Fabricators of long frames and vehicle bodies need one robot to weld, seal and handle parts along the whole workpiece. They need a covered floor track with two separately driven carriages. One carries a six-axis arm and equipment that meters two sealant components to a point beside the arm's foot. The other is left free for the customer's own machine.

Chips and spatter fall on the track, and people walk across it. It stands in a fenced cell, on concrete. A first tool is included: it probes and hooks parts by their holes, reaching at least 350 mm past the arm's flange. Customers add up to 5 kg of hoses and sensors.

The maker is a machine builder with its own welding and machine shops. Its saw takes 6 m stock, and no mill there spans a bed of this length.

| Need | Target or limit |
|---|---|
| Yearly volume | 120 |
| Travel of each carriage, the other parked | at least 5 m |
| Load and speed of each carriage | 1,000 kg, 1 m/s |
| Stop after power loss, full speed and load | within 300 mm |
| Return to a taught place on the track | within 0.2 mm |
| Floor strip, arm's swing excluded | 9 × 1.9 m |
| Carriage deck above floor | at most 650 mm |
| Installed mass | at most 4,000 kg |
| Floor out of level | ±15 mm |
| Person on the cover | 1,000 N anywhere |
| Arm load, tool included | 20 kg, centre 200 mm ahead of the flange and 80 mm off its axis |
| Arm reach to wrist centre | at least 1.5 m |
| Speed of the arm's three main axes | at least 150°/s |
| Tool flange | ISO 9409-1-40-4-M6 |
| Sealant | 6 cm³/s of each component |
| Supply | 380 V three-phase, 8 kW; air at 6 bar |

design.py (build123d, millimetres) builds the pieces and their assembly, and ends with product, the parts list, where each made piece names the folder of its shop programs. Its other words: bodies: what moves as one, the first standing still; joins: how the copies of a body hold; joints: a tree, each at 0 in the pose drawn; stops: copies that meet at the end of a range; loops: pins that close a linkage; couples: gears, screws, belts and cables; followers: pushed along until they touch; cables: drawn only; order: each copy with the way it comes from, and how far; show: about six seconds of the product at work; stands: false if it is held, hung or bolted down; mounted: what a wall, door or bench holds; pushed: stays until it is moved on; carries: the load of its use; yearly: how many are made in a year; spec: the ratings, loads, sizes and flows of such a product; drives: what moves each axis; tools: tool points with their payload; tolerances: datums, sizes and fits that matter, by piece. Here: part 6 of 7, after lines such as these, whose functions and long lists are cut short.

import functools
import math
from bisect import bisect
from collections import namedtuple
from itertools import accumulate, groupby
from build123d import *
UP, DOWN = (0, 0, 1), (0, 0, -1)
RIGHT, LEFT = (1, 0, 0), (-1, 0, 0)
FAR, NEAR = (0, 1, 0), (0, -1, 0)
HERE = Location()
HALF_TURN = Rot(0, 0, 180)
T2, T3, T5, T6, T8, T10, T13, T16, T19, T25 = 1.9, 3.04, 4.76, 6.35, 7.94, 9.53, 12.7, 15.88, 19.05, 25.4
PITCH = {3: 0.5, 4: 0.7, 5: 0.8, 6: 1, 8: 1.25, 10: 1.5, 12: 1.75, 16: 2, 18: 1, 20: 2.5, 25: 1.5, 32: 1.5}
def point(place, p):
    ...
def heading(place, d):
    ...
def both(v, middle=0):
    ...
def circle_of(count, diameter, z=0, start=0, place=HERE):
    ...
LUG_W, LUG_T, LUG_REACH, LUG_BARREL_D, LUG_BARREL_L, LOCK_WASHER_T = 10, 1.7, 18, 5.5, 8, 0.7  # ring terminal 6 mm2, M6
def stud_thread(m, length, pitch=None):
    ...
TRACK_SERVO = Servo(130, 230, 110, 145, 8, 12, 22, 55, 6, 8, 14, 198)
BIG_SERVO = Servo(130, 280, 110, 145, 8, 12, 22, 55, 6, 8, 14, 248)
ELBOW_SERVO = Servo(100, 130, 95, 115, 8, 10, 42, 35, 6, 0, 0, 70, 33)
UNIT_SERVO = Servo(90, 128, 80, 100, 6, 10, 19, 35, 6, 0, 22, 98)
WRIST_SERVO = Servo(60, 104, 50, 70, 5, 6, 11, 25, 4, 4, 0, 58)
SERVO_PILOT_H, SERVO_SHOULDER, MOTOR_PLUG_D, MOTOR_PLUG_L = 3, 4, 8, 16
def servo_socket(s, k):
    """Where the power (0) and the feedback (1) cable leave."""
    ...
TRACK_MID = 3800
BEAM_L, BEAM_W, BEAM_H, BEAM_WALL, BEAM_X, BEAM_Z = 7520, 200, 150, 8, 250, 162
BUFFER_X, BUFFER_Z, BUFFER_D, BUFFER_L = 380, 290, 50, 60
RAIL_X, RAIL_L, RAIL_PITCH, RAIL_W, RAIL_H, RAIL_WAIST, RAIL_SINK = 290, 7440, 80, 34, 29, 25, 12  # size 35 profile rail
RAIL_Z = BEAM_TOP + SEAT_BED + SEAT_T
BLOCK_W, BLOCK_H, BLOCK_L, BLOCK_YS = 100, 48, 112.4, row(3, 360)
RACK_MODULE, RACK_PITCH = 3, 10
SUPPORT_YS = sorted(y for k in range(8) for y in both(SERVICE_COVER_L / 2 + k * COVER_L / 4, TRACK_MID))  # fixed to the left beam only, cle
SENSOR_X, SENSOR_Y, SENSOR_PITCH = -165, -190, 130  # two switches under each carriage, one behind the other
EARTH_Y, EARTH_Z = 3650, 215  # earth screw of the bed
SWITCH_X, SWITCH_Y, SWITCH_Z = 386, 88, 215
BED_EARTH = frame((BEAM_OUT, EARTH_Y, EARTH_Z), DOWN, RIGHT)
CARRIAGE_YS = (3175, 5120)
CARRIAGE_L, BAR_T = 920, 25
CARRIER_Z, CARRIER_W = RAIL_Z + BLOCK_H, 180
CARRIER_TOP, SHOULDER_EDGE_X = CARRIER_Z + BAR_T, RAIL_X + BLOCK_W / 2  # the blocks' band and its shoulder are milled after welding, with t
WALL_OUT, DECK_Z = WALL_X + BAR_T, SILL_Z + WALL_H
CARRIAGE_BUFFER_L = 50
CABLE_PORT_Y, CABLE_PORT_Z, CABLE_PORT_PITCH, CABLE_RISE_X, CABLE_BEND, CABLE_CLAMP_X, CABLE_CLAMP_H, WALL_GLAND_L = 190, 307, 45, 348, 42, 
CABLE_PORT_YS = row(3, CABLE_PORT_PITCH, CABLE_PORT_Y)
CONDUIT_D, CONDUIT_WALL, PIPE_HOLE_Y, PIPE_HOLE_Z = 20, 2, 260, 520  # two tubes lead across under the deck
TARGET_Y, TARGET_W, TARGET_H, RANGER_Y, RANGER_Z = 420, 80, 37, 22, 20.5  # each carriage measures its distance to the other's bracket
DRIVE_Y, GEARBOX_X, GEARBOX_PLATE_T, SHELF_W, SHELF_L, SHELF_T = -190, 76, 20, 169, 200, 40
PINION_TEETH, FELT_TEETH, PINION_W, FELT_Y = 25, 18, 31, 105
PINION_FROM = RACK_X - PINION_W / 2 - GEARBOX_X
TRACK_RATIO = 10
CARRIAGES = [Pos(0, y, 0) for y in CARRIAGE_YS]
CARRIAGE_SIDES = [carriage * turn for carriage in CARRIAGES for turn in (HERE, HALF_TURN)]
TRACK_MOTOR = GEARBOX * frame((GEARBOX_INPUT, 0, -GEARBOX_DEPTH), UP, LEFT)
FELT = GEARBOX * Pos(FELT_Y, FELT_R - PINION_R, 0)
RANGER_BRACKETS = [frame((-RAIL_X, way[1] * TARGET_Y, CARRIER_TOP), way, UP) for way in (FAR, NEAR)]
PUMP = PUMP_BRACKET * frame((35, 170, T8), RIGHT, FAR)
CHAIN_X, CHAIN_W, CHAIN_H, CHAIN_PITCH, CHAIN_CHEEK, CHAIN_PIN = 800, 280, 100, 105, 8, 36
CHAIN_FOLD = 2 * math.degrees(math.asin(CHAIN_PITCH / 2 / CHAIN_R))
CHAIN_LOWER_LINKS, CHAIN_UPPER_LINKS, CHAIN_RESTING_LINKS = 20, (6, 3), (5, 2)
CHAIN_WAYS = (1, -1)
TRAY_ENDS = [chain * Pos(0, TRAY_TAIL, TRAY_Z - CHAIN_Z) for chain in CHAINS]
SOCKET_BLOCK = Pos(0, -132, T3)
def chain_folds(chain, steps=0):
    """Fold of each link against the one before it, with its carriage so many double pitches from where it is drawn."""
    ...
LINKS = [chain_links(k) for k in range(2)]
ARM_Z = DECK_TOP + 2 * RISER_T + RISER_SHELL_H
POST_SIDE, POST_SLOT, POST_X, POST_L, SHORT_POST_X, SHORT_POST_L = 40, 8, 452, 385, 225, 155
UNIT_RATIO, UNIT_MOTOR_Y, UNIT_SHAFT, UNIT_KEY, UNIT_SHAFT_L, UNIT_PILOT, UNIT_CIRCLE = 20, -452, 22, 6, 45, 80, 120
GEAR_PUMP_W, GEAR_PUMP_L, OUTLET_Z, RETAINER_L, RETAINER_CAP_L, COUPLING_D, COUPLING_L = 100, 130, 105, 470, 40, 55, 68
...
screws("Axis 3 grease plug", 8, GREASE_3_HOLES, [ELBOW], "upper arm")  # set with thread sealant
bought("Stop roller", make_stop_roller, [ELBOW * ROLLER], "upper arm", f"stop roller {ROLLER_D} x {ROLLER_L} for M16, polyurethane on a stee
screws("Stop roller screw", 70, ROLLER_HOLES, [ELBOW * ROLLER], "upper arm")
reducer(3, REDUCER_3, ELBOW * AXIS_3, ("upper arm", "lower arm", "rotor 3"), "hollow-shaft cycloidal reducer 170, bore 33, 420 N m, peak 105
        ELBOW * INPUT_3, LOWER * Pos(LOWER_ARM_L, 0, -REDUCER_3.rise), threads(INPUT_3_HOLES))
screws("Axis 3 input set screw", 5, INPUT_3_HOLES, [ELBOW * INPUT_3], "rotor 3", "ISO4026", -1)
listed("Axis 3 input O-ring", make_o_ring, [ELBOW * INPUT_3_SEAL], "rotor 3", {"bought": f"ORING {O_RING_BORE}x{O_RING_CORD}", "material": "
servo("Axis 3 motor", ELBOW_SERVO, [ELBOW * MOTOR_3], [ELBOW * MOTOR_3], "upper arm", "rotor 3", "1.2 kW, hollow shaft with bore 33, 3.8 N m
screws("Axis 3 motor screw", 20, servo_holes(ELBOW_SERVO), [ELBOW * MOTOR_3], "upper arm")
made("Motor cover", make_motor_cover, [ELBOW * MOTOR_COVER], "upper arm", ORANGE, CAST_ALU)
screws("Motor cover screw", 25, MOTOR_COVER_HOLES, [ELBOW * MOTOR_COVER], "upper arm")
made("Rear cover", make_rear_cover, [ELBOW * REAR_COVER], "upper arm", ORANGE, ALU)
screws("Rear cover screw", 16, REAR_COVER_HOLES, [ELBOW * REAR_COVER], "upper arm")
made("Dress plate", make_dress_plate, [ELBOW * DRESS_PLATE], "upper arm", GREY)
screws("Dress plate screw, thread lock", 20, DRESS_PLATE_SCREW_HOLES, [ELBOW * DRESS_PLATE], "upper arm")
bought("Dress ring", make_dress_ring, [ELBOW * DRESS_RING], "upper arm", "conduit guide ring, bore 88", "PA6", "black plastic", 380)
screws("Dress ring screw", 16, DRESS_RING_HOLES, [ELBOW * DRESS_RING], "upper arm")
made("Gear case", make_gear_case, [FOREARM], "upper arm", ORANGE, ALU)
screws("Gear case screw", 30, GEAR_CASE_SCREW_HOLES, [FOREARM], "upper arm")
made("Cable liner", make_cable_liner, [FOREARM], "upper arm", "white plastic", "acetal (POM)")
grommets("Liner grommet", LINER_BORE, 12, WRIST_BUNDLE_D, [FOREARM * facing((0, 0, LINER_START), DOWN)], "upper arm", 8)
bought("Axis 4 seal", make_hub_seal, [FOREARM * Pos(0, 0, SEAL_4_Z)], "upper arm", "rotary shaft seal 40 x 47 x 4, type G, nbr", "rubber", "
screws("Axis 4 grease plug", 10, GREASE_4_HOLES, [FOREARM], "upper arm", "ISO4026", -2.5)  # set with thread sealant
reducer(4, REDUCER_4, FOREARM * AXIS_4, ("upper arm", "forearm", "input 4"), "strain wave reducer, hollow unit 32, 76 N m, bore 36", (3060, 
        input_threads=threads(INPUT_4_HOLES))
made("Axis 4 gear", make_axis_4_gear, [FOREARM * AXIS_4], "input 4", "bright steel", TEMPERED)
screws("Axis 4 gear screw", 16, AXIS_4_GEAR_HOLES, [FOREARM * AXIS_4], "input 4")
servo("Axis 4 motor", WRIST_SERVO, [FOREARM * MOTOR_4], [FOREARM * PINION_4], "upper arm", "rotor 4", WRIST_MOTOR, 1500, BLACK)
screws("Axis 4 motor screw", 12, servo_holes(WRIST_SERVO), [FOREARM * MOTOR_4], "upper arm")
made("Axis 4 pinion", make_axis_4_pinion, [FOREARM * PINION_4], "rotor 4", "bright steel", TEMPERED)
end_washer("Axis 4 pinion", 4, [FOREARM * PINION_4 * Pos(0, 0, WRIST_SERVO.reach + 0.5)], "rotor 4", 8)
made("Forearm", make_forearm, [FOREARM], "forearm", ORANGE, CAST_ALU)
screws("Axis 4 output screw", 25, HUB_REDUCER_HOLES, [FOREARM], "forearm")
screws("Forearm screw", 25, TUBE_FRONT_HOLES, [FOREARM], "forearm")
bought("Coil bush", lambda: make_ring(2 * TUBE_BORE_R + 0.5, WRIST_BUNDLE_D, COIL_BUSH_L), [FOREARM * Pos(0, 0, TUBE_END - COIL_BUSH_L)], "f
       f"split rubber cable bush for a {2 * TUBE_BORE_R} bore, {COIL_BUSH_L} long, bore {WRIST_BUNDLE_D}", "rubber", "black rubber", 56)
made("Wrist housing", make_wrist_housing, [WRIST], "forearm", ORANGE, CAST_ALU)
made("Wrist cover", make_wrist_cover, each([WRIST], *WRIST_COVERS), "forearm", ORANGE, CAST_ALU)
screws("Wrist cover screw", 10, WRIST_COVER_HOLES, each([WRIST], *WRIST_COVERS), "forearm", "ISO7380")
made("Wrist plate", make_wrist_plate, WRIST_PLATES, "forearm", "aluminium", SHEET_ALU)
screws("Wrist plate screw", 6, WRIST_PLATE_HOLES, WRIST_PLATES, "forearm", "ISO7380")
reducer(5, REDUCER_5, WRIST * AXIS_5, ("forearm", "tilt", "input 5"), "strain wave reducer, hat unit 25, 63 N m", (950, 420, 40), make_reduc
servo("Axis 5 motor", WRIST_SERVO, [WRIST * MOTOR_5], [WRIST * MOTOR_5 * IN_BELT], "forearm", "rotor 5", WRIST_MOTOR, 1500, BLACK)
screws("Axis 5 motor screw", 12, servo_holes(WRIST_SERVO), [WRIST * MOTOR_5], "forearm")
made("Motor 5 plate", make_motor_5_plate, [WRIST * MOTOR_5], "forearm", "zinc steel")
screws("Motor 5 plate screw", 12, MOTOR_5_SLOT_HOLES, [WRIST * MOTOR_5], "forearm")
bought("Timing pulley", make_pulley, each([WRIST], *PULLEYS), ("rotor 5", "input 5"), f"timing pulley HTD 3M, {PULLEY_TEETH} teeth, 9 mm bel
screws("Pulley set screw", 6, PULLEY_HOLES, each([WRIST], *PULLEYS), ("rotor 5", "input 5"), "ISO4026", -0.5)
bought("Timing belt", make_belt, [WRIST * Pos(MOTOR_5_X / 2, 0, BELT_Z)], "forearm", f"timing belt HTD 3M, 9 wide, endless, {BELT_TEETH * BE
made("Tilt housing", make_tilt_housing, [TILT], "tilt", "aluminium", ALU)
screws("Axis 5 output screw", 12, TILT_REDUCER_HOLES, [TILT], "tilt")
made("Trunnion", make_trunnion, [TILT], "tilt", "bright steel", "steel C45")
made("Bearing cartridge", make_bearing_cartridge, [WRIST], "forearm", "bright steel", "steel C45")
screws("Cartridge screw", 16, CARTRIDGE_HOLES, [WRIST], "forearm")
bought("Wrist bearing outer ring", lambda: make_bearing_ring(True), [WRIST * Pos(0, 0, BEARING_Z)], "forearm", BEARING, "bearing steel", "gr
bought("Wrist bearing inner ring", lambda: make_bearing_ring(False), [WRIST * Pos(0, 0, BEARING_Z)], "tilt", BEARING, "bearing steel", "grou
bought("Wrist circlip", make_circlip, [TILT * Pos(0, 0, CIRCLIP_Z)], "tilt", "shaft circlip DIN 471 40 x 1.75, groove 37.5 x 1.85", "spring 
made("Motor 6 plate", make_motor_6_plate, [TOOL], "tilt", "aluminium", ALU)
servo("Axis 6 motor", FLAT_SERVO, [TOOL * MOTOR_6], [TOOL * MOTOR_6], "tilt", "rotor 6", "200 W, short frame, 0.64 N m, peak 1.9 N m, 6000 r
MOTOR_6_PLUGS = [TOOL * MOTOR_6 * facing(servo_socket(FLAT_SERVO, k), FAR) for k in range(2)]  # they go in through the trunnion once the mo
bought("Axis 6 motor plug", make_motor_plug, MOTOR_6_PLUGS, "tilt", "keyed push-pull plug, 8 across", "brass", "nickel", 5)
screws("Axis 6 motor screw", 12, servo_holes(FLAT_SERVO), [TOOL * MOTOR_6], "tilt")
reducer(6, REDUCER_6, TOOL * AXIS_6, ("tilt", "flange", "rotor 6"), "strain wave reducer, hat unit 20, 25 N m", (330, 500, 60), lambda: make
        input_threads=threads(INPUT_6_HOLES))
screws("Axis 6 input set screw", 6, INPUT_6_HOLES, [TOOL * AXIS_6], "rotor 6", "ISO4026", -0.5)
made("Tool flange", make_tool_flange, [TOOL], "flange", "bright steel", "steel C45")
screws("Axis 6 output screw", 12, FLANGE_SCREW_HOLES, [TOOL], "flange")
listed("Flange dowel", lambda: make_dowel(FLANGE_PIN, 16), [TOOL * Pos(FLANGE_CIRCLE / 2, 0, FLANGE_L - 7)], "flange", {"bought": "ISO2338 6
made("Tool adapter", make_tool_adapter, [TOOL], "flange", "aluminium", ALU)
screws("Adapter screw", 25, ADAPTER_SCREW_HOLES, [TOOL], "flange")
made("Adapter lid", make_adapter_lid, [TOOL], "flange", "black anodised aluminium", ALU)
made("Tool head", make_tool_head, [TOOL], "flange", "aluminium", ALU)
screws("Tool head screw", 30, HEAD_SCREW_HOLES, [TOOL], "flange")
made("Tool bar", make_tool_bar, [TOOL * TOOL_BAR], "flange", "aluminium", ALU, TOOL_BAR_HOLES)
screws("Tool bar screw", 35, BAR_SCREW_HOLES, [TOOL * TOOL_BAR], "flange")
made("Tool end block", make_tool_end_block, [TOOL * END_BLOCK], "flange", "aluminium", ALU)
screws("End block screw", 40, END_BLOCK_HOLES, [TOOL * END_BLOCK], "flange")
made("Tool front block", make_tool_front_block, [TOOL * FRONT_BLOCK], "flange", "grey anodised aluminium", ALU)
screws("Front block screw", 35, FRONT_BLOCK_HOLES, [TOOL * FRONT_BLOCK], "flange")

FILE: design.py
made("Rod collar", make_rod_collar, [TOOL], "flange", "aluminium", ALU)
made("Tool rod", make_tool_rod, [TOOL], "flange", "nickel", TEMPERED,
     male=[{"male": True, "d": m, "pitch": PITCH[m], "from": [0, 0, z], "to": [0, 0, z + length]} for m, z, length in ((16, COLLAR_END, -ROD_THREAD_L), (10, ROD_END, PIN_THREAD_L))])
made("Rod tip", make_rod_tip, [TOOL * Pos(0, 0, ROD_END)], "flange", "nickel", TEMPERED, TIP_HOLES)
made("Tool pin", make_tool_pin, each([TOOL * TOOL_BAR], *on_holes(PIN_HOLES)), "flange", "nickel", TEMPERED, male=stud_thread(10, PIN_THREAD_L))
join("press", "Trunnion", "Tilt housing")
join("press", "Wrist bearing outer ring", "Bearing cartridge")
join("press", "Wrist bearing inner ring", "Trunnion")
join("snap", "Wrist circlip", "Trunnion")
join("press", "Axis 6 motor plug", "Axis 6 motor")
join("press", "Flange dowel", "Tool flange")



def hinge(name, on, moves, place, way=UP, **more):
    return {"name": name, "type": "hinge", "on": on, "moves": moves, "at": list(point(place, (0, 0, 0))), "axis": list(heading(place, way)), **more}


def spinning(body, on, place, way=UP):
    return hinge(body, on, body, place, way)


def geared(follows, drive, ratio, follower, driver, **more):
    return {"follows": follows, "drive": drive, "ratio": ratio, "between": [follower, driver], **more}


def drive(joint, motor, rated, peak, speed, copy=1, brake=True):
    return {"joint": joint, "by": [f"{motor}-{copy}", f"{motor} shaft-{copy}"], "rated": rated, "peak": peak, "speed": speed, "brake": brake}


STROKE_END = BEAM_L / 2 + T25 - BUFFER_L - CARRIAGE_L / 2
CARRIAGE_GAP = CARRIAGE_YS[1] - CARRIAGE_YS[0] - CARRIAGE_L - CARRIAGE_BUFFER_L
NEAR_STROKE, FAR_STROKE = TRACK_MID - STROKE_END - CARRIAGE_YS[0], TRACK_MID + STROKE_END - CARRIAGE_YS[1]
TRACKS = ("track", "second track")
ELBOW_ANGLE, WRIST_ANGLE = LOWER_ARM_LEAN - FOREARM_RISE, 90 + FOREARM_RISE - TOOL_LEAN

MAIN_RANGES = [[end + shift for end in ends] for ends, shift in ((AXIS_1_RANGE, 0), (AXIS_2_RANGE, LOWER_ARM_LEAN), (AXIS_3_RANGE, -ELBOW_ANGLE))]

# A carriage has its whole stroke of 5.56 m with the other one parked at the end. The controller ends the ranges of the arm.
JOINTS = [
    {"name": TRACKS[0], "type": "slide", "on": BED, "moves": BOTH_CARRIAGES[0], "at": [RAIL_X, CARRIAGE_YS[0], RAIL_Z], "axis": list(FAR),
     "range": [NEAR_STROKE, FAR_STROKE + CARRIAGE_GAP], "after": {TRACKS[1]: FAR_STROKE}},
    {"name": TRACKS[1], "type": "slide", "on": BED, "moves": BOTH_CARRIAGES[1], "at": [RAIL_X, CARRIAGE_YS[1], RAIL_Z], "axis": list(FAR),
     "range": [NEAR_STROKE - CARRIAGE_GAP, FAR_STROKE], "after": {TRACKS[0]: NEAR_STROKE}},
    hinge("axis 1", CARRIAGE, "turret", ARM * AXIS_1, DOWN, range=MAIN_RANGES[0]),
    hinge("stop dog", CARRIAGE, "stop dog", ARM * Pos(0, 0, DOG_Z), range=list(both(DOG_SWING))),
    hinge("axis 2", "turret", "lower arm", LOWER, DOWN, range=MAIN_RANGES[1]),
    hinge("axis 3", "lower arm", "upper arm", ELBOW * AXIS_3, DOWN, range=MAIN_RANGES[2]),
    hinge("axis 4", "upper arm", "forearm", FOREARM * AXIS_4, range=[-400, 400]),
    hinge("axis 5", "forearm", "tilt", WRIST, DOWN, range=[-120 - WRIST_ANGLE, 120 - WRIST_ANGLE]),
    hinge("axis 6", "tilt", "flange", TOOL * AXIS_6, range=[-400, 400]),
    spinning("centre gear", "turret", ARM * AXIS_1), spinning("rotor 1", "turret", ARM * MOTOR_1),
    spinning("rotor 2", "turret", ARM * MOTOR_2), spinning("rotor 3", "upper arm", ELBOW * MOTOR_3),
    spinning("input 4", "upper arm", FOREARM * AXIS_4), spinning("rotor 4", "upper arm", FOREARM * MOTOR_4),
    spinning("input 5", "forearm", WRIST * AXIS_5), spinning("rotor 5", "forearm", WRIST * MOTOR_5, DOWN),
    spinning("rotor 6", "tilt", TOOL * MOTOR_6)]
COUPLES = [geared(rotor, f"axis {axis}", sense * r.ratio, f"Axis {axis} reducer input-1", f"Axis {axis} reducer output-1", unit=True) for axis, rotor, r, sense in (
    (1, "centre gear", REDUCER_1, -1), (2, "rotor 2", REDUCER_2, 1), (3, "rotor 3", REDUCER_3, -1), (4, "input 4", REDUCER_4, -1), (5, "input 5", REDUCER_5, 1), (6, "rotor 6", REDUCER_6, -1))]
COUPLES += [geared("rotor 1", "centre gear", -AXIS_1_TEETH[0] / AXIS_1_TEETH[1], "Axis 1 pinion-1", "Axis 1 reducer input-1"),
            geared("rotor 4", "input 4", -AXIS_4_TEETH[0] / AXIS_4_TEETH[1], "Axis 4 pinion-1", "Axis 4 gear-1"),
            {"follows": "rotor 5", "drive": "input 5", "between": names("Timing pulley"), "belt": "Timing belt-1"}]
for k, (pump, rotor, place) in enumerate(zip(PUMP_SHAFTS, UNIT_ROTORS, in_units(UNIT_GEARBOX))):
    JOINTS += [spinning(pump, CARRIAGE, place), spinning(rotor, CARRIAGE, place)]
    COUPLES.append(geared(rotor, pump, UNIT_RATIO, f"Pump gearbox input-{k + 1}", f"Pump gearbox output-{k + 1}", unit=True))
# From the pin that closes its loop on, a chain hangs from its carriage. Filled, it weighs 80 N a metre, and its stops bear 120 N m (28 N/mm2).
# The longest free upper run, 2.9 m, asks 85 N m of them. At the near end of the stroke the first chain's lower run stands 0.55 m out of its tray:
# it stays level, since it can't bend backward, and with half the loop on its end asks 35 N m.
FREE_PINS = [CHAIN_LOWER_LINKS + k for k in (8, 6, 4)]  # in the bend; the first closes the first chain, the second the second
LOOPS = []

for c, body in enumerate(BOTH_CARRIAGES):
    JOINTS += [spinning(PINIONS[c], body, GEARBOXES[c], DOWN), spinning(TRACK_ROTORS[c], body, TRACK_MOTORS[c]), spinning(FELTS[c], body, FELT_PLACES[c], DOWN)]
    COUPLES += [geared(PINIONS[c], TRACKS[c], 360 / PINION_TEETH / RACK_PITCH, f"Track pinion-{c + 1}", "Rack-1"),
                geared(FELTS[c], TRACKS[c], 360 / FELT_TEETH / RACK_PITCH, f"Felt pinion-{c + 1}", "Rack-1"),
                geared(TRACK_ROTORS[c], PINIONS[c], TRACK_RATIO, f"Track gearbox input-{c + 1}", f"Track gearbox output-{c + 1}", unit=True)]
    chain, pin = [*LINK_BODIES[c], body], FREE_PINS[c]
    for k, fold in enumerate([*chain_folds(c), 0]):
        if chain[k] != BED and k != pin:
            on, moves, way = (chain[k - 1], chain[k], LEFT) if k < pin else (chain[k], chain[k - 1], RIGHT)
            JOINTS.append(hinge(moves, on, moves, LINKS[c][k], way, range=[-fold, round(CHAIN_FOLD, 1) - fold], limp=True))
    LOOPS.append({"between": chain[pin - 1:pin + 1], "at": list(LINKS[c][pin].position), "axis": list(RIGHT)})

STOPS = [{"joint": TRACKS[0], "at": NEAR_STROKE, "between": ["Carriage sill-1", "End buffer-2"]},
         {"joint": TRACKS[0], "at": FAR_STROKE + CARRIAGE_GAP, "between": ["Carriage wall-1", "Carriage buffer-2"]},
         {"joint": TRACKS[1], "at": NEAR_STROKE - CARRIAGE_GAP, "between": ["Carriage wall-4", "Carriage buffer-1"]},
         {"joint": TRACKS[1], "at": FAR_STROKE, "between": ["Carriage sill-3", "End buffer-3"]},
         *[{"joint": "stop dog", "at": end, "between": ["Stop dog-1", "Base-1"]} for end in both(DOG_SWING)]]
MAIN_STOPS = [[["Stop dog-1", "Base-1"]] * 2, [["Lower arm-1", "Arm buffer-3"], ["Arm buffer-1", "Turret-1"]], [["Stop roller-1", "Lower arm-1"]] * 2]
STOPS += [{"joint": f"axis {k + 1}", "at": end + beyond, "between": pair} for k, pairs in enumerate(MAIN_STOPS) for end, beyond, pair in zip(MAIN_RANGES[k], both(OVERRUN), pairs)]
DRIVES = [drive(TRACKS[0], "Track motor", 2200, 6500, 1000), drive(TRACKS[1], "Track motor", 2200, 6500, 1000, 2),
          drive("axis 1", "Axis 1 motor", 860, 2400, 175), drive("axis 2", "Axis 2 motor", 1040, 3000, 175), drive("axis 3", "Axis 3 motor", 380, 1030, 175),
          drive("axis 4", "Axis 4 motor", 70, 200, 360), drive("axis 5", "Axis 5 motor", 63, 137, 360), drive("axis 6", "Axis 6 motor", 22, 56, 500),
          *[drive(pump, "Pump motor", 44, 120, 900, k + 1, False) for k, pump in enumerate(PUMP_SHAFTS)]]


def scene(seconds, steps, angles, pumped):
    move = {f"axis {k + 1}": angle for k, angle in enumerate(angles)} | dict.fromkeys(PUMP_SHAFTS, pumped)
    for c, step in enumerate(steps):
        move[TRACKS[c]], pin = 2 * CHAIN_PITCH * step, FREE_PINS[c]
        for k, (drawn, now) in enumerate(zip([*chain_folds(c), 0], [*chain_folds(c, step), 0])):
            if k >= CHAIN_RESTING_LINKS[c] and k not in FREE_PINS:
                move[LINK_BODIES[c][k - (k > pin)]] = now - drawn
    return {"move": move, "seconds": seconds, "steady": True}


SHOW = [scene(1.2, (0, 0), (0, 58, -8, 0, -26, 0), 0),
        *[scene(0.5, (-k, min(k, 2) - 1), (0, 58, -8, 0, -26, 30 * k), 180 * k) for k in range(1, 5)],
        *[scene(0.5, (k - 4, max(1 - k, 0)), (12 * k, 58 - 12 * k, -8 - 3 * k, 22 * k, -26 - 28 * k, 120 - 75 * k), 720) for k in range(1, 5)],
        scene(1.3, (0, 0), (0, 0, 0, 0, 0, 0), 720)]

# ---------------------------------------------------------------- order of assembly

def put(name, way=UP, travel=60, which=None, beside=(), **more):
    """Steps that bring these copies in from their own direction "way"; beside: the other parts of the same bought unit."""
    places, steps = PIECES[name].places, {}
    which = range(len(places)) if which is None else which
    for k in which:
        steps.setdefault(tuple(round(v, 5) + 0.0 for v in heading(places[k], way)), []).append(k)
    share = lambda other, ks: [j for j in range(len(PIECES[other].places)) if j * len(places) // len(PIECES[other].places) in ks]
    return [{"put": names(name, ks) + [copy for other in beside for copy in names(other, share(other, ks))], "from": list(towards), "travel": travel, **more} for towards, ks in steps.items()]


def fasten(*pieces, which=None):
    return [step for name in pieces for step in put(name, UP, WAY_IN[name], which and which(name))]


def laid_in(name, holes, place, which):
    """Screws that are brought in from the side, past what stands over them, and then pushed home."""
    return [{"put": names(name, [k]), "path": [[v * WAY_IN[name] for v in heading(PIECES[name].places[k], UP)], list(heading(place, (*holes[k].at[:2], 0)))]} for k in which]


def part_of(k, count):
    """Picks the k-th of so many equal shares of a piece's copies."""
    return lambda name: range(k * len(PIECES[name].places) // count, (k + 1) * len(PIECES[name].places) // count)


def group(name, steps, place=HERE, way=UP, travel=60, path=None):
    move = {"path": path} if path else {"from": list(heading(place, way)), "travel": travel}
    return [{"group": name, "steps": steps}, {"put": [f"@{name}"], **move}]


def one_by_one(name, way, travel):
    return [step for k in range(len(PIECES[name].places)) for step in put(name, way, travel, [k])]


def motor(name, way=DOWN, travel=70, which=None):
    return put(name, way, travel, which, [f"{name} shaft"])


def gearing(axis, way=UP, travel=60, parts=("output", "input")):
    return put(f"Axis {axis} reducer case", way, travel, beside=[f"Axis {axis} reducer {part}" for part in parts])


def pinion_on(name, travel, which=None):
    return put(name, UP, travel, which) + put(f"{name} washer", UP, 5, which) + put(f"{name} screw, thread lock", UP, 32, which)


def bed_steps():
    blocks = [place.position for place in PIECES["Guide block"].places]
    under_block = [k for k, screw in enumerate(PIECES["Rail screw"].places) if any(abs(screw.position.X - b.X) < 1 and abs(screw.position.Y - b.Y) < 75 for b in blocks)]
    free = [k for k in range(len(PIECES["Rail screw"].places)) if k not in under_block]
    steps = group("bed weldment", [
        *put("Cross member"), *[step for name in BEAM_NAMES for step in put(name, FAR)], *put("End flange"),
        *put("Foot back"), *put("Foot sole", RIGHT, 100), *put("Foot gusset", RIGHT, 100),
        *put("Jack nut"), *fasten("Jack screw"), *put("Clamp nut")], travel=200)
    return [*put("Floor plate"), *put("Floor anchor"), *steps, *fasten("Clamp screw"),
            {"put": names("Rail seat resin") + names("Rack seat resin"), "in_place": "poured"}, *put("Rail seat"), *put("Middle rail seat"), *put("Rack seat"), *fasten("Seat screw"),
            {"put": names("Rail") + names("Guide block"), "from": list(UP), "travel": 200},
            *put("Rail screw", UP, 40, free), *put("Rail screw", UP, 40, under_block, aside={block: [0, 2 * RAIL_PITCH, 0] for block in names("Guide block")}),
            *put("Rack", LEFT, 40), *fasten("Rack screw"), *put("Switch flag"), *fasten("Flag screw"),
            *put("Switch bracket", RIGHT), *fasten("Switch bracket screw"), *put("Overtravel switch", UP, 45, beside=["Overtravel switch head"])]


def carriage_steps(c):
    mine, steps = part_of(c, 2), []
    for side in (2 * c, 2 * c + 1):
        this = part_of(side, 4)
        fitted = (put("Drive shelf", DOWN, 30, [c]) + fasten("Shelf screw", which=mine) if side % 2 == 0 else
                  put("Sensor plate", DOWN, 30, [c]) + fasten("Sensor plate screw", which=mine) + put("Reference switch", UP, 45, mine("Reference switch")))
        steps += group(f"carriage side {side + 1}", [
            *put("Carriage sill", which=[side]), *put("Carriage web", FAR, which=[side]), *put("Carrier plate", which=[side]), *put("Oil distributor", DOWN, 20, [side]),
            *fasten("Distributor screw", which=this), *fitted, *put("Carriage wall", FAR, which=[side]), *put("Wall gland", UP, 20, this("Wall gland")),
            *put("Cable clamp", which=[side]), *fasten("Cable clamp screw", which=this)], travel=300)
        steps += fasten("Block screw", which=this)
    steps += [*put("Distance sensor bracket", which=[c]), *fasten("Distance sensor bracket screw", which=mine), *put("Distance sensor", UP, 45, [c])]
    return steps + group(f"track drive {c + 1}", [
        *put("Track gearbox", which=[c], beside=["Track gearbox input", "Track gearbox output"]), *put("Gearbox plate", UP, 80, [c]), *fasten("Gearbox screw", which=mine),
        *pinion_on("Track pinion", 35, [c]), *put("Felt pinion axle", UP, 20, [c], ["Felt pinion"]), *motor("Track motor", which=[c]), *fasten("Track motor screw", which=mine)],
        path=[[0, 0, 10], [-55, 0, 0], [0, 0, 300]]) + [
        *fasten("Gearbox plate screw", which=mine), *put("Backlash block", which=[c]), *fasten("Backlash block screw", "Backlash screw", which=mine)]


def cover_steps():
    steps = []
    for k in range(len(SUPPORT_YS)):
        steps += group(f"cover support {k + 1}", [
            *put("Support foot", which=[k]), *put("Support post", RIGHT, which=[k]), *put("Cover bearer", FAR, which=[k]),
            *put("Bearer rivet nut", UP, 20, part_of(k, len(SUPPORT_YS))("Bearer rivet nut"))], path=[[5, 0, 0], [0, 0, 320]])
    return [*steps, *fasten("Support screw"), *put("Tread cover", UP, 250), *group("service cover", put("Service cover") + put("Cover rib", NEAR), travel=250), *fasten("Cover screw"),
            *put("End buffer", DOWN), *put("End plate"), *fasten("Buffer screw"), *put("End plate washer", UP, 5), *fasten("End plate screw"),
            *put("Cross conduit", UP, 2 * WALL_OUT + 10), *put("Wall grommet", UP, 15), *put("Deck"), *fasten("Deck screw"), *put("Deck dowel", UP, 45),
            *put("Wiper", FAR, 260), *put("End shield", FAR, 260), *fasten("Shield screw"), *put("Carriage buffer", UP, 30),
            *put("Sensor box"), *fasten("Sensor box screw"), *put("Earth lug", UP, 20), *put("Earth washer", UP, 5), *fasten("Earth screw")]


def lubricator_steps():
    return [*put("Pump bracket"), *fasten("Pump bracket screw, thread lock"), *put("Lubricator", NEAR, beside=["Lubricator tank"]), *fasten("Lubricator screw")]


def wrist_steps():
    return [*put("Wrist housing"), *put("Tilt housing", RIGHT, 150),
            *group("axis 5 gearing", gearing(5) + put("Timing pulley", DOWN, 25, [1]) + put("Pulley set screw", UP, 8, [1]), WRIST, DOWN, 40), *fasten("Axis 5 reducer screw"),
            *put("Axis 5 output screw", UP, 120), *put("Trunnion", UP, 50), *put("Bearing cartridge", UP, 35),
            *put("Wrist bearing outer ring", UP, 30, beside=["Wrist bearing inner ring"]), *put("Wrist circlip", UP, 25), *fasten("Cartridge screw"),
            *group("axis 5 drive", motor("Axis 5 motor") + put("Timing pulley", UP, 25, [0]) + put("Pulley set screw", UP, 8, [0]) + put("Motor 5 plate", UP, 30) + fasten("Axis 5 motor screw"), WRIST, DOWN, 130),
            *fasten("Motor 5 plate screw"), {"put": ["Timing belt-1"], "in_place": "wound"},  # it is slipped over the flanges with the motor pushed in, then tightened
            *group("axis 6 drive", motor("Axis 6 motor") + put("Motor 6 plate", UP, 30) + fasten("Axis 6 motor screw")
                   + put("Axis 6 reducer input", UP, 30) + put("Axis 6 input set screw", UP, 8), TOOL, UP, 130),
            *gearing(6, parts=["output"]), *fasten("Axis 6 reducer screw"), *group("flange", put("Tool flange") + put("Flange dowel", UP, 10), TOOL), *fasten("Axis 6 output screw"),
            *put("Axis 6 motor plug"), *put("Wrist cover", UP, 30), *fasten("Wrist cover screw"), *put("Wrist plate", UP, 10), *fasten("Wrist plate screw")]


def upper_arm_steps():
    gear_case = [*put("Gear case"), *put("Cable liner", DOWN, 100), *put("Liner grommet", UP, 15), *put("Axis 4 seal", UP, 100), *put("Axis 4 grease plug", UP, 15),
                 *group("axis 4 gearing", gearing(4) + put("Axis 4 gear", DOWN, 10) + fasten("Axis 4 gear screw"), FOREARM, UP, 90),
                 *fasten("Axis 4 reducer screw"), *group("axis 4 drive", motor("Axis 4 motor") + pinion_on("Axis 4 pinion", 25), FOREARM, DOWN, 40), *fasten("Axis 4 motor screw")]
    drive_3 = [*motor("Axis 3 motor"), *group("axis 3 input", put("Axis 3 reducer input") + put("Axis 3 input O-ring", DOWN, 40), ELBOW, UP, 40), *put("Axis 3 input set screw", UP, 8)]
    return [*put("Elbow housing"), *put("Elbow grommet", UP, 20), *gearing(3, UP, 150, ["output"]), *fasten("Axis 3 reducer screw"),
            *group("axis 3 drive", drive_3, ELBOW, DOWN, 180), *fasten("Axis 3 motor screw", "Axis 3 grease plug"),
            *put("Stop roller"), *fasten("Stop roller screw"),
            *group("axis 4", gear_case, FOREARM, UP, 220), *fasten("Gear case screw"), *put("Rear cover"), *fasten("Rear cover screw"), *put("Arm buffer", UP, 12, [1]),
            *put("Forearm"), *put("Axis 4 output screw", UP, TUBE_END - HUB_FACE + 20), *put("Coil bush", UP, 20),
            *group("wrist", wrist_steps(), FOREARM), *laid_in("Forearm screw", TUBE_FRONT_HOLES, FOREARM, range(4)),
            *put("Dress plate", DOWN), *fasten("Dress plate screw, thread lock"), *put("Dress ring"), *fasten("Dress ring screw")]


def arm_steps():
    turret = [*put("Turret"), *put("Axis 1 seal", UP, 100), *gearing(1, UP, 100), *put("Axis 1 reducer screw", UP, 60), *put("Stop pin", UP, 40), *put("Arm buffer", UP, 12, [2]),
              *fasten("Axis 1 grease plug", "Axis 2 grease plug", "Blanking screw"),
              *put("Harness grommet", UP, 10, [0, 1]), *group("axis 1 drive", motor("Axis 1 motor") + pinion_on("Axis 1 pinion", 55), travel=300), *fasten("Axis 1 motor screw"),
              *gearing(2, UP, 160, ["output"]), *fasten("Axis 2 reducer screw"),
              *group("axis 2 drive", motor("Axis 2 motor") + put("Axis 2 reducer input") + fasten("Axis 2 input screw"), AXIS_2, DOWN, 200), *fasten("Axis 2 motor screw")]
    connectors = [*put("Connector plate"), *put("Base connector"), *fasten("Connector screw"), *put("Conduit gland"), *put("Board standoff"), *put("Encoder board"), *fasten("Board screw")]
    service = [*put("Service plate"), *put("Brake release unit", DOWN, 10), *put("Backup battery", DOWN, 10), *fasten("Service unit screw")]
    return [*put("Base"), *put("Cable tube"), *put("Cable tube bush", UP, 15), *put("Stop dog"), *put("Dog keeper"), *fasten("Dog keeper screw"), *put("Purge elbow", UP, 12),
            *put("Base harness clamp", UP, 130), *fasten("Base harness clamp screw"), *group("service plate", service), *fasten("Service plate screw"),
            *group("turret", turret, travel=130), *fasten("Axis 1 output screw"), *group("connector plate", connectors, PLATE_PLACE), *fasten("Connector plate screw, thread lock"),
            *group("lower arm", put("Lower arm") + put("Harness grommet", UP, 10, [2]) + put("Elbow cable tube", DOWN, 25), LOWER),
            *put("Axis 2 output screw", UP, 135), *group("upper arm", upper_arm_steps(), ELBOW, DOWN, ELBOW_TUBE_L), *put("Axis 3 output screw", UP, 130),
            *put("Elbow tube bush", UP, 110), *put("Motor cover", DOWN, 120), *fasten("Motor cover screw"),
            *put("Shoulder hub cover"), *put("Elbow hub cover"), *fasten("Hub cover screw"),
            *put("Arm harness clamp", DOWN, 75), *put("Harness plate"), *fasten("Arm harness clamp screw", "Harness plate screw"), *put("Arm buffer", UP, 12, [0]),
            *put("Hose holder"), *fasten("Hose holder screw, thread lock"), *put("Hose clamp"), *fasten("Hose clamp screw"),
            *put("Tool adapter"), *put("Adapter screw", UP, 65), *put("Adapter lid"), *put("Tool head"), *fasten("Tool head screw"),
            *group("tool bar", put("Tool bar") + put("Tool front block") + put("Tool end block") + fasten("Front block screw", "End block screw") + put("Tool pin", UP, 20), TOOL),
            *fasten("Tool bar screw"), *put("Rod collar"), *put("Tool rod", UP, 45), *put("Rod tip", UP, 20)]


def unit_steps(k):
    mine, first = part_of(k, len(UNITS)), k * len(BULKHEADS)
    drive_end = [*put("Pump gearbox", which=[k], beside=["Pump gearbox input", "Pump gearbox output"]), *put("Bulkhead", which=[first]), *fasten("Pump gearbox screw", which=mine),
                 *motor("Pump motor", which=[k]), *fasten("Pump motor screw", which=mine), *put("Pump coupling", which=[k])]
    pump_end = [*put("Metering pump", which=[k], beside=["Metering pump shaft"]), *put("Bulkhead", DOWN, which=[first + 1]), *fasten("Metering pump screw", which=mine),
                *put("Outlet valve", UP, 15, [k]), *put("Pressure sensor", UP, 15, [k])]
    return [*group(f"pump drive {k + 1}", drive_end), *group(f"pump head {k + 1}", pump_end, way=FAR), *put("Bulkhead", FAR, which=[first + 2, first + 3]),
            *fasten("Bulkhead screw", "Coupling set screw", which=mine), *put("Cartridge retainer", UP, RETAINER_L + 20, [k]), *put("Unit roof", which=[k]), *fasten("Unit roof screw", which=mine)]


def equipment_steps():
    steps = group("riser", put("Riser base") + [{"put": [copy], "from": list(UP), "travel": 60} for copy in names("Riser shell")] + put("Riser top"))
    steps += put("Riser dowel", UP, 45) + fasten("Riser screw") + put("Base dowel", UP, 20) + group("arm", arm_steps()) + laid_in("Base screw", BASE_FOOT_HOLES, ARM, range(3))
    for side in range(2):
        mine = part_of(side, 2)
        steps += group(f"frame {side + 1}", [
            *put("Frame pad", which=mine("Frame pad")), *put("Frame sill", FAR, which=[side]), *put("Pad rib", FAR, which=mine("Pad rib")), *put("Frame post", which=mine("Frame post")),
            *put("Frame top", FAR, which=[side]), *put("Frame brace", RIGHT, which=[side]), *put("Frame rivet nut", UP, 20, mine("Frame rivet nut")),
            *put("Tube plug", UP, 20, [2 * side, 2 * side + 1, 2 * side + 4, 2 * side + 5])], CARRIAGE_SIDES[side], NEAR, 200)
    steps += [*fasten("Pad screw"), *put("Post"), *put("Short post"), *[{"put": [nut], "from": list(UP), "travel": POST_L} for nut in names("Slot nut")],
              *put("Post gusset"), *put("Post strap"), *fasten("Post screw", "Gusset screw"), *put("Unit plate"), *fasten("Unit plate screw"),
              *unit_steps(0), *unit_steps(1), *put("Conduit clamp"), *fasten("Conduit clamp screw"),
              *put("Junction box", beside=["Junction box sockets", "Junction box plug"]), *fasten("Junction box screw")]
    return steps + group("valves", put("Valve plate") + put("Valve terminal", beside=["Valve terminal node"]) + fasten("Valve terminal screw")) + fasten("Valve plate screw")


def chain_steps():
    steps = [*put("Tray foot"), *put("Tray anchor"), *one_by_one("Tray", UP, 130), *one_by_one("Far tray", UP, 130), *fasten("Tray screw"),
             *put("Supply socket block"), *fasten("Socket block screw"), *put("Chain bracket", RIGHT), *fasten("Chain bracket screw, thread lock")]
    for c, links in enumerate(LINK_BODIES):
        first = c * len(LINK_BODIES[0])
        chain = names("Chain fixed end", [c]) + names("Chain link", range(first, first + len(links))) + names("Chain moving end", [c])
        steps += [{"put": [link], "in_place": "opened"} for link in chain]  # the links come snapped together, and the chain is laid in as one
    return steps + [*put("Fixed end screw", UP, 110), *put("Tray nut", UP, 12), *put("Moving end screw", UP, 120), *put("Chain hood", UP, 130), *fasten("Hood screw")]


ORDER = bed_steps() + carriage_steps(0) + carriage_steps(1) + cover_steps() + chain_steps() + equipment_steps() + lubricator_steps()


# ---------------------------------------------------------------- cables, air and oil

def way_through(body, place, *points):
    """Points (x, y, z), or with the cable's direction there (x, y, z, dx, dy, dz), given in the frame of place."""
    return [(body, Vector(point(place, p[:3])), Vector(heading(place, p[3:])).normalized() if p[3:] else None) for p in points]


def smoothed(way):
    steps = [(b[1] - a[1]).normalized() for a, b in zip(way, way[1:])]
    return [(body, at, ahead if ahead is not None else (steps[max(k - 1, 0)] + steps[min(k, len(steps) - 1)]).normalized()) for k, (body, at, ahead) in enumerate(way)]


def strand(way, radius, angle):
    """One cable of a bundle: it keeps its place beside the bundle's middle, without twisting."""
    way, points = smoothed(way), []
    aside = Plane((0, 0, 0), z_dir=way[0][2]).x_dir.rotate(Axis((0, 0, 0), way[0][2]), angle) * radius
    for (_, _, before), (body, at, ahead) in zip([way[0], *way], way):
        if before.cross(ahead).length > 1e-6:
            aside = aside.rotate(Axis((0, 0, 0), before.cross(ahead)), before.get_angle(ahead))
        points.append((body, at + aside, ahead))
    return points


def cable(d, finish, *ways):
    return {"d": d, "finish": finish, "through": [[body, [round(v, 2) for v in at], [round(v, 4) for v in ahead]] for body, at, ahead in smoothed(sum(ways, []))]}


def into_motor(body, place, s, k, ahead=NEAR):
    return way_through(body, place, (*servo_socket(s, k), *ahead))


def along_chain(c, x):
    """From the socket block through every link to the moving end, x to the right of the chain's middle."""
    x, inlet = x * CHAIN_WAYS[c], TRAY_ENDS[c] * SOCKET_BLOCK
    points = way_through(BED, inlet, (x, -12, CHAIN_H / 2, *NEAR))
    for body, link in zip(LINK_BODIES[c], LINKS[c]):
        points += way_through(body, link, (x, CHAIN_PITCH / 2, 0, *FAR))
    return points + way_through(BOTH_CARRIAGES[c], MOVING_ENDS[c], (x, 150, 0, *FAR))


def under_skirt(body, side, y):
    """In through the wall's gland, under the cover's skirt, and up through the web."""
    return way_through(body, side, (WALL_OUT + WALL_GLAND_L, y, CABLE_PORT_Z, *LEFT), (CABLE_RISE_X + CABLE_BEND, y, CABLE_PORT_Z, *LEFT), (CABLE_RISE_X, y, CABLE_PORT_Z + CABLE_BEND, *UP))


def over_carrier(body, side, y):
    """On up through the carrier plate and into the clamp on top of it."""
    z = CARRIER_TOP + CABLE_CLAMP_H
    return under_skirt(body, side, y) + way_through(body, side, (CABLE_RISE_X, y, z - CABLE_BEND, *UP), (CABLE_RISE_X - CABLE_BEND, y, z, *LEFT), (CABLE_CLAMP_X - 12, y, z, *LEFT))


def across(body, carriage, y, z):
    """From left to right through a conduit."""
    return way_through(body, carriage, *[(x, y, PIPE_HOLE_Z + z, *RIGHT) for x in both(WALL_OUT + 2)])


def backward(way):
    return [(body, at, None if ahead is None else -ahead) for body, at, ahead in way[::-1]]


def into_lug(body, place):
    return way_through(body, place, (LUG_REACH + 25, 0, 6, *LEFT), (LUG_REACH, 0, LUG_BARREL_D / 2, *LEFT))


HARNESS, SHEATH, AIR, OIL, EARTH = "#e8622a rubber", "black rubber", "#2a6fd0 plastic", "zinc steel", "#7fae3a plastic"
CABLES = []

for c, (body, carriage) in enumerate(zip(BOTH_CARRIAGES, CARRIAGES)):
    left, way = carriage * HALF_TURN, CHAIN_WAYS[c]
    at = functools.partial(way_through, body, carriage)
    for k, (d, x) in enumerate(((14, -103), (8, -86))):  # track motor: power with brake, then encoder
        y, socket = CABLE_PORT_YS[1 - k], point(TRACK_MOTOR, servo_socket(TRACK_SERVO, k))
        drop = [(CHAIN_X + x - 30, -150, 640), (610, y - 90, 420)] if c == 0 else [(CHAIN_X + x - 20, 170, 620), (630, y - 30, 420)]
        CABLES.append(cable(d, SHEATH, along_chain(c, x), at(*drop), over_carrier(body, carriage, y),
                            at((socket[0] + 50, socket[1], CARRIER_TOP + CABLE_CLAMP_H, *LEFT)), into_motor(body, TRACK_MOTORS[c], TRACK_SERVO, k)))
    CABLES.append(cable(7, SHEATH, along_chain(c, -120), way_through(body, MOVING_ENDS[c], (-120 * way, 215, 0, *FAR)),
                        at((620, 80 - 140 * way, 670), (490, 80, 600), (WALL_OUT + 22, 80, 522, *DOWN))))
    CABLES.append(cable(5, EARTH, along_chain(c, 70), at((850, -240 * way, 660), (700, -90 - 90 * way, 470), (510, -170, 395)), into_lug(body, EARTHS[c])))
    on_left, (first, middle, last) = functools.partial(way_through, body, left), CABLE_PORT_YS
    tail, ranger = CARRIER_Z - T6 + 38, point(HALF_TURN * RANGER_BRACKETS[c], (T3 - 38, RANGER_Y, RANGER_Z))
    leads = [(4, on_left((-SENSOR_X, y, tail, *UP), (16 - SENSOR_X, y + (port - y) / 20, tail + 16, *RIGHT)), port) for y, port in zip(both(SENSOR_PITCH / 2, -SENSOR_Y), (first, last + 4))]
    leads.append((5, on_left((*ranger, 0, way, 0), *[(RAIL_X, y * way, 409, 0, way, 0) for y in (-300, 45)[:2 - c]], (235, middle - 70 * way, 409, 0, way, 0)), middle))
    for k, (d, lead, port) in enumerate(leads):  # the two switches and the distance sensor, round the left skirt and across under the deck
        y, z = circle_of(3, 5.6, 0, -150)[k][:2]
        CABLES.append(cable(d, SHEATH, lead, backward(over_carrier(body, left, port)), on_left((504 + 6 * k, port, 340, *UP), (490 + 6 * k, PIPE_HOLE_Y - y, 480, *UP)),
                            across(body, carriage, y - PIPE_HOLE_Y, z), at((478, -200, 512 - 6 * k), (476, -20, 495 - 18 * k), (WALL_OUT + 24, 50, 495 - 18 * k, *FAR))))
    CABLES.append(cable(5, SHEATH, way_through(body, carriage * PUMP, (-120, -28, 220, *LEFT)), at((-490, 90, 740), (-484, 215, 570)), across(body, carriage, PIPE_HOLE_Y, 2.5),
                        at((478, 200, 512), (WALL_OUT + 24, 110, 500, *NEAR))))
    # The oil lines are rigid steel pipe
    outlet = lambda x: way_through(body, carriage * PUMP, (x, -42, 0, *DOWN))
    to_distributor = lambda side, y: under_skirt(body, side, y) + way_through(body, side, (334, y - 22, 366, *NEAR), (334, 124, 366, *NEAR))
    CABLES.append(cable(4, OIL, outlet(-60), at((-492, 60, 555), (-480, 205, 522)), across(body, carriage, PIPE_HOLE_Y, -2.7),
                        at((474, PIPE_HOLE_Y, 490, *DOWN), (498, last, 332, *DOWN)), to_distributor(carriage, last)))
    CABLES.append(cable(4, OIL, outlet(50), at((-500, -190, 450)), on_left((498, last - 4, 332, *DOWN)), to_distributor(left, last - 4)))
    for side in (carriage, left):
        on, end = functools.partial(way_through, body, side), BLOCK_YS[-1] - BLOCK_L / 2
        CABLES += [cable(4, OIL, on((319, 76, 370, *NEAR), (314, BLOCK_L / 2, 370, *NEAR))),
                   cable(4, OIL, on((334, 76, 366, *NEAR), (349, 42, 360, *NEAR), (349, -60, 360, *NEAR), (312, -end, 370, *NEAR))),
                   cable(4, OIL, on((319, 124, 374, *FAR), (319, 260, 374, *FAR), (312, end, 370, *FAR)))]
    CABLES.append(cable(4, OIL, at((314, 100, 374, *LEFT), (240, 96, 374, *LEFT), (175, 20, 350), (140, -65, 328), (GEARBOX_X + PINION_FROM + PINION_W + 1, DRIVE_Y + FELT_Y, FELT.position.Z + 11, *DOWN))))
    # overtravel switch: a loop beside the buffer, then along the floor under the bed
    x, y, end = SWITCH_X, SWITCHES[c].position.Y, TRAY_ENDS[c].position.Y
    CABLES.append(cable(5, SHEATH, way_through(BED, HERE, (x, y, SWITCH_Z - 38, *DOWN), (x + 26, y + 4 * way, 150, *RIGHT), (x + 56, y + 8 * way, 205, *UP), (x + 38, y + 12 * way, 246, *LEFT),
                                               (x + 20, y + 16 * way, 200, *DOWN), (300, y + 10 * way, 60), (250, y + 110 * way, 3, 0, way, 0), (250, end - 100 * way, 3, 0, way, 0),
                                               (480, end + 70 * way, 3, *RIGHT), (CHAIN_X - 60, end + 10 * way, 80)), way_through(BED, TRAY_ENDS[c] * SOCKET_BLOCK, (0, 20, 40, *NEAR))))

TRAY_END_Y = TRAY_ENDS[0].position.Y
CABLES.append(cable(5, EARTH, way_through(BED, TRAY_ENDS[0] * SOCKET_BLOCK, (-40, 20, 55, *FAR)),
                    way_through(BED, HERE, (CHAIN_X - 90, TRAY_END_Y + 20, 105), (520, TRAY_END_Y + 10, 50), (380, EARTH_Y + 40, 95)), into_lug(BED, BED_EARTH)))

# From the first chain to the arm's base and the outrigger
on_board, on_valves, on_conduit_clamp = (functools.partial(way_through, CARRIAGE, place) for place in aboard(HERE, VALVE_PLATE, UNITS[1] * CONDUIT_CLAMP))
for d, x, connector in ((16, -50, CONNECTORS[0]), (9, -25, CONNECTORS[1])):
    y = (BASE_PLATE * connector).position.Y
    CABLES.append(cable(d, SHEATH, along_chain(0, x), on_board((CHAIN_X + x - 40, y - 110, 760), (560, y, ARM_Z + BASE_WINDOW_Z - 10)), way_through(CARRIAGE, PLATE_PLACE * connector, (0, 0, CONNECTOR_L, *DOWN))))
CABLES += [cable(12, SHEATH, along_chain(0, 10), on_board((780, -100, 760), (748, 60, 950, *UP), (748, 125, 1105), (712, 150, 1168, -1, -0.2, 0.4)), way_through(CARRIAGE, CARRIAGES[0] * BOX_PLATE, (30, 225, 80, *NEAR))),
           cable(10, AIR, along_chain(0, 40), on_board((800, 0, 760), (752, 240, 950, *UP)), on_valves((*AIR_INLET[:2], -40, *UP), (*AIR_INLET, *UP))),
           # The conduit takes both sealant hoses to the gland beside the arm's base. From there on they belong to the user's hose pack, for which the clamp and the ring on the arm stand ready.
           cable(26, SHEATH, on_conduit_clamp((-20, 0, 24, *RIGHT), (20, 0, 24, *RIGHT)), on_board((1092, 365, 990, *DOWN), (900, 250, 770, -1, -0.7, 0), (560, GLAND_X, 815)),
                 way_through(CARRIAGE, PLATE_PLACE, (GLAND_X, 0, T5 + 42, *DOWN)))]
on_box = functools.partial(way_through, CARRIAGE, CARRIAGES[0] * BOX_PLATE)
on_sensors, on_outlets, on_retainers = ([functools.partial(way_through, CARRIAGE, place) for place in places] for places in (PRESSURE_SENSORS, OUTLET_VALVES, in_units(RETAINER)))
CAP_Z = RETAINER_L + RETAINER_CAP_L
# From the five plugs: the two pressure sensors, the switch in each retainer's cap that tells an empty cartridge, and the valves' node
PLUG_LEADS = [on_box((20, -20, 285, 0.4, 1, 0), (-20, 270, 130, -0.5, 0, -1), (-135, 150, 25, -0.3, -1, 0), (-160, 5, -30, *DOWN)) + on_sensors[0]((0, 0, 54, *DOWN)),
              on_box((80, -100, 290, *RIGHT), (260, -30, 150), (380, 15, -25, *DOWN)) + on_sensors[1]((0, 0, 54, *DOWN)),
              on_box((70, 0, 300, 0.5, 1, 0), (50, 400, 130), (-12, 590, 0, *DOWN)) + on_retainers[0]((0, 28, CAP_Z, *DOWN)),
              on_box((110, 20, 305, 1, 1, 0), (200, 420, 175), (235, 595, 20, *DOWN)) + on_retainers[1]((0, 28, CAP_Z, *DOWN)),
              on_box((130, 40, 310, 1, 0.5, 0), (240, 250, 150)) + on_valves((0, -55, 100, *RIGHT))]
CABLES += [cable(6, "#55585c rubber", on_box((x, y, z + 62, *UP)), lead) for (x, y, z), lead in zip(BOX_PLUGS, PLUG_LEADS)]
for k, motor_place in enumerate(in_units(UNIT_MOTOR)):
    gap_x = OUTLET_VALVES[k].position.X + 28 * (1 - 2 * k)
    CABLES += [cable(6, AIR, on_valves((*VALVE_PORTS[4 - k], *UP)), on_box((135 + 15 * k, 320, 195 - 12 * k, *NEAR), (110 + 15 * k, 170, 110), (95 + 34 * k, 110, -20)), on_outlets[k]((32, 0, 54, *LEFT))),
               cable(6, AIR, on_valves((*VALVE_PORTS[2 - k], *UP), (70, 20 - 30 * k, 180 - 14 * k, *RIGHT)), on_box((30 + 190 * k, 620, 10, *DOWN)), on_retainers[k]((0, 0, CAP_Z + 16, *DOWN))),
               cable(9, SHEATH, on_outlets[k]((40, 0, 28, *RIGHT)), on_board((gap_x, 300, UNIT_TOP - 64, *FAR), (gap_x + 2, 370 - 10 * k, UNIT_TOP - 8, 0.3, 0, 1)),
                     on_conduit_clamp((-20, 5 - 10 * k, 24, *RIGHT)))]
    for lead, d in enumerate((8, 6)):  # power, then encoder
        CABLES.append(cable(d, SHEATH, on_box((-18 + 63 * k, 52 - BOX_L / 2, 60 + 22 * lead, *NEAR), (-5 + 160 * k - 14 * lead, -320, 60 + 12 * lead, k, -1, 0)), into_motor(CARRIAGE, motor_place, UNIT_SERVO, lead)))

# The arm's harness: for each motor a power and brake cable from the base's connector and an encoder cable from the board.
# It twists in the hollows of axes 1, 3 and 5, between its clamps. At axis 2 a free loop in a sleeve winds round the reducer; a second sleeve lies in the lower arm's clamps.
# It crosses axis 3 on the axis, so its length stays the same and nothing slides: from the last clamp to the elbow's grommet, 0.64 m take 128 degrees of twist each way.
# Its cables are 6 thick at most and made for 360 degrees a metre; they lie loose there, and bend no tighter than radius 25
in_base, in_turret, in_lower, in_elbow, in_wrist = (functools.partial(way_through, body, place) for body, place in (
    (CARRIAGE, ARM), ("turret", ARM), ("lower arm", LOWER), ("upper arm", ELBOW), ("forearm", WRIST)))
on_encoder_board = functools.partial(way_through, CARRIAGE, PLATE_PLACE * BOARD)
THROUGH_AXIS_1 = in_base((BASE_CLAMP_X + 14, 0, BUNDLE_Z, *LEFT), (52, 0, BUNDLE_Z, *LEFT), (0, 0, BUNDLE_Z + 52, *UP)) + in_turret((0, 0, 290, *UP))
ROUND_AXIS_2 = in_turret((30, 83, 345, *RIGHT), (125, 83, 350), (190, 83, 432, *UP), (145, 83, 510), (75, 82, 534)) + in_lower((176, 96, -22))
ALONG_LOWER_ARM = in_lower(*[(x, WINDOW_Y, LOWER_BUNDLE_Z, *RIGHT) for x in both(105, WINDOW_X)])
HARNESS_BEND, TUBE_MOUTH_Z, OVER_MOTOR_3 = 34, LOWER_ARM_Y + ELBOW_TUBE_SEAT - ELBOW_TUBE_L - 2, Vector(*ELBOW_HARNESS).normalized()
THROUGH_AXIS_3 = (in_lower((LOWER_ARM_L - HARNESS_BEND, 0, LOWER_BUNDLE_Z, *RIGHT), (LOWER_ARM_L, 0, LOWER_BUNDLE_Z - HARNESS_BEND, *DOWN))
                  + in_elbow((0, 0, TUBE_MOUTH_Z, *DOWN), *[(*tuple(OVER_MOTOR_3 * r)[:2], TUBE_MOUTH_Z - HARNESS_BEND, *OVER_MOTOR_3) for r in (HARNESS_BEND, math.hypot(*ELBOW_HARNESS) - HARNESS_BEND)],
                             (*ELBOW_HARNESS, TUBE_MOUTH_Z, *UP)))
TO_MOTOR_3 = (THROUGH_AXIS_1 + in_turret((-4, -8, 318), (HARNESS_FAR[0], 22, HARNESS_FAR[1], *FAR), (HARNESS_FAR[0], 46, HARNESS_FAR[1], *FAR)) + ROUND_AXIS_2
              + in_lower((160, 34, -28), (HARNESS_X, 0, 4, *UP), (180, 0, LOWER_BUNDLE_Z, *RIGHT)) + ALONG_LOWER_ARM + THROUGH_AXIS_3)
TO_ELBOW = TO_MOTOR_3 + in_elbow((*ELBOW_HARNESS, DRUM_ROOM[0], *UP), (ELBOW_HARNESS[0], 75, 0, *FAR), (-46, ELBOW_OFFSET, 0, *RIGHT))
COIL = [circle_of(1, 2 * COIL_R, HUB_END + 5 + COIL_PITCH * k / 4, 90 * k)[0] for k in range(4 * COIL_TURNS + 1)]
THROUGH_AXIS_4 = (in_elbow((50, ELBOW_OFFSET, 0, *RIGHT), (LINER_START - 4, ELBOW_OFFSET, 0, *RIGHT), (LINER_END, ELBOW_OFFSET, 0, *RIGHT))
                  + way_through("forearm", FOREARM, (0, 0, LINER_END + 12, *UP), (8, -14, HUB_END - 10), *COIL, (8, 14, COIL[-1][2] + 16), (0, 0, TUBE_END - COIL_BUSH_L - 6, *UP), (0, 0, TUBE_END, *UP)))
OUT_OF_CHEEK = in_turret((0, -22, 345), (HARNESS_NEAR[0], ROOM_NEAR, HARNESS_NEAR[1], *NEAR), (HARNESS_NEAR[0], RIBS_NEAR, HARNESS_NEAR[1], *NEAR))

for k in range(2):
    start = lambda n: on_encoder_board((*BOARD_OUTLETS[n], BOARD_T, *UP)) if k else in_base((BASE_REAR - 7.2, -CONNECTOR_X - 8, 78 + 7.4 * n, *LEFT))
    d, s = (6, 4.5)[k], 2 * k - 1
    low = lambda n: start(n) + strand(THROUGH_AXIS_1, 14.8, 90 * (2 * n + k) + 45) + strand(OUT_OF_CHEEK, 8.5, 90 * (2 * n + k))
    CABLES += [cable(8, HARNESS, low(0), in_turret((10 + 8 * k, -168, 410), (80 + 36 * k, -140, 520 - 8 * k)), into_motor("turret", ARM * MOTOR_1, BIG_SERVO, k)),
               cable(8, HARNESS, low(1), in_turret((30, -170, 320 - 10 * k), (100, -200, 300 - 10 * k), (60, -260, 380 - 10 * k), (-10, -296, 432 + 19 * s)), into_motor("turret", ARM * MOTOR_2, BIG_SERVO, k))]
    CABLES += [cable(d, HARNESS, start(2), strand(TO_MOTOR_3, 8.4, 180 + 45 * k), into_motor("upper arm", ELBOW * MOTOR_3, ELBOW_SERVO, k)),
               cable(d, HARNESS, start(3), strand(TO_ELBOW, 8.4, 270 + 45 * k), in_elbow((18, 122, 22 + 4 * s), (44, 138 + 9 * s, 52), (72, 163 + 9 * s, 55)), into_motor("upper arm", FOREARM * MOTOR_4, WRIST_SERVO, k)),
               cable(d, HARNESS, start(4), strand(TO_ELBOW, 8.4, 45 * k), strand(THROUGH_AXIS_4, 4.3, 90 * k), in_wrist((-162, -21, 5 * s - 8), (-140 + 4 * k, -44, 5 * s - 8)),
                     into_motor("forearm", WRIST * MOTOR_5, WRIST_SERVO, k, (1, -1, 0))),
               cable(d, HARNESS, start(5), strand(TO_ELBOW, 8.4, 90 + 45 * k), strand(THROUGH_AXIS_4, 4.3, 180 + 90 * k),
                     in_wrist((-162, 21, 4 + 4 * s), (-136 + 4 * k, 42, 22 + 4 * s), (-118 + 9 * k, 38, 52), (-104 + 8 * k, 12, 74), (-70, 6 * s, 88, *RIGHT), (-26, 7 * s, 88, *RIGHT)),
                     way_through("tilt", TILT, (0, 9 * s, 60, *DOWN)), way_through("tilt", MOTOR_6_PLUGS[k], (0, 0, MOTOR_PLUG_L, *DOWN)))]
on_service_plate = functools.partial(way_through, CARRIAGE, ARM * SERVICE_PLATE)
CABLES += [cable(SLEEVE_D, SHEATH, ROUND_AXIS_2), cable(SLEEVE_D, SHEATH, ALONG_LOWER_ARM),
           cable(9, SHEATH, in_base((BASE_REAR - 7.2, CONNECTOR_X + 6, 100, *LEFT), (285, 51, 100, *LEFT), (255, 21, 100, *NEAR), (255, 8, 100, *NEAR)), on_encoder_board((*BOARD_INLET, BOARD_T, *DOWN))),
           cable(3, SHEATH, on_service_plate((0, BATTERY_Y, -36, *DOWN)), in_base((272, 10, 148, *NEAR)), on_encoder_board((*BOARD_BATTERY, BOARD_T, *DOWN))),
           cable(8, SHEATH, in_base((BASE_REAR - 7.2, -CONNECTOR_X - 6, 125, *LEFT)), on_service_plate((0, BRAKE_UNIT_Y, -30, *UP)))]
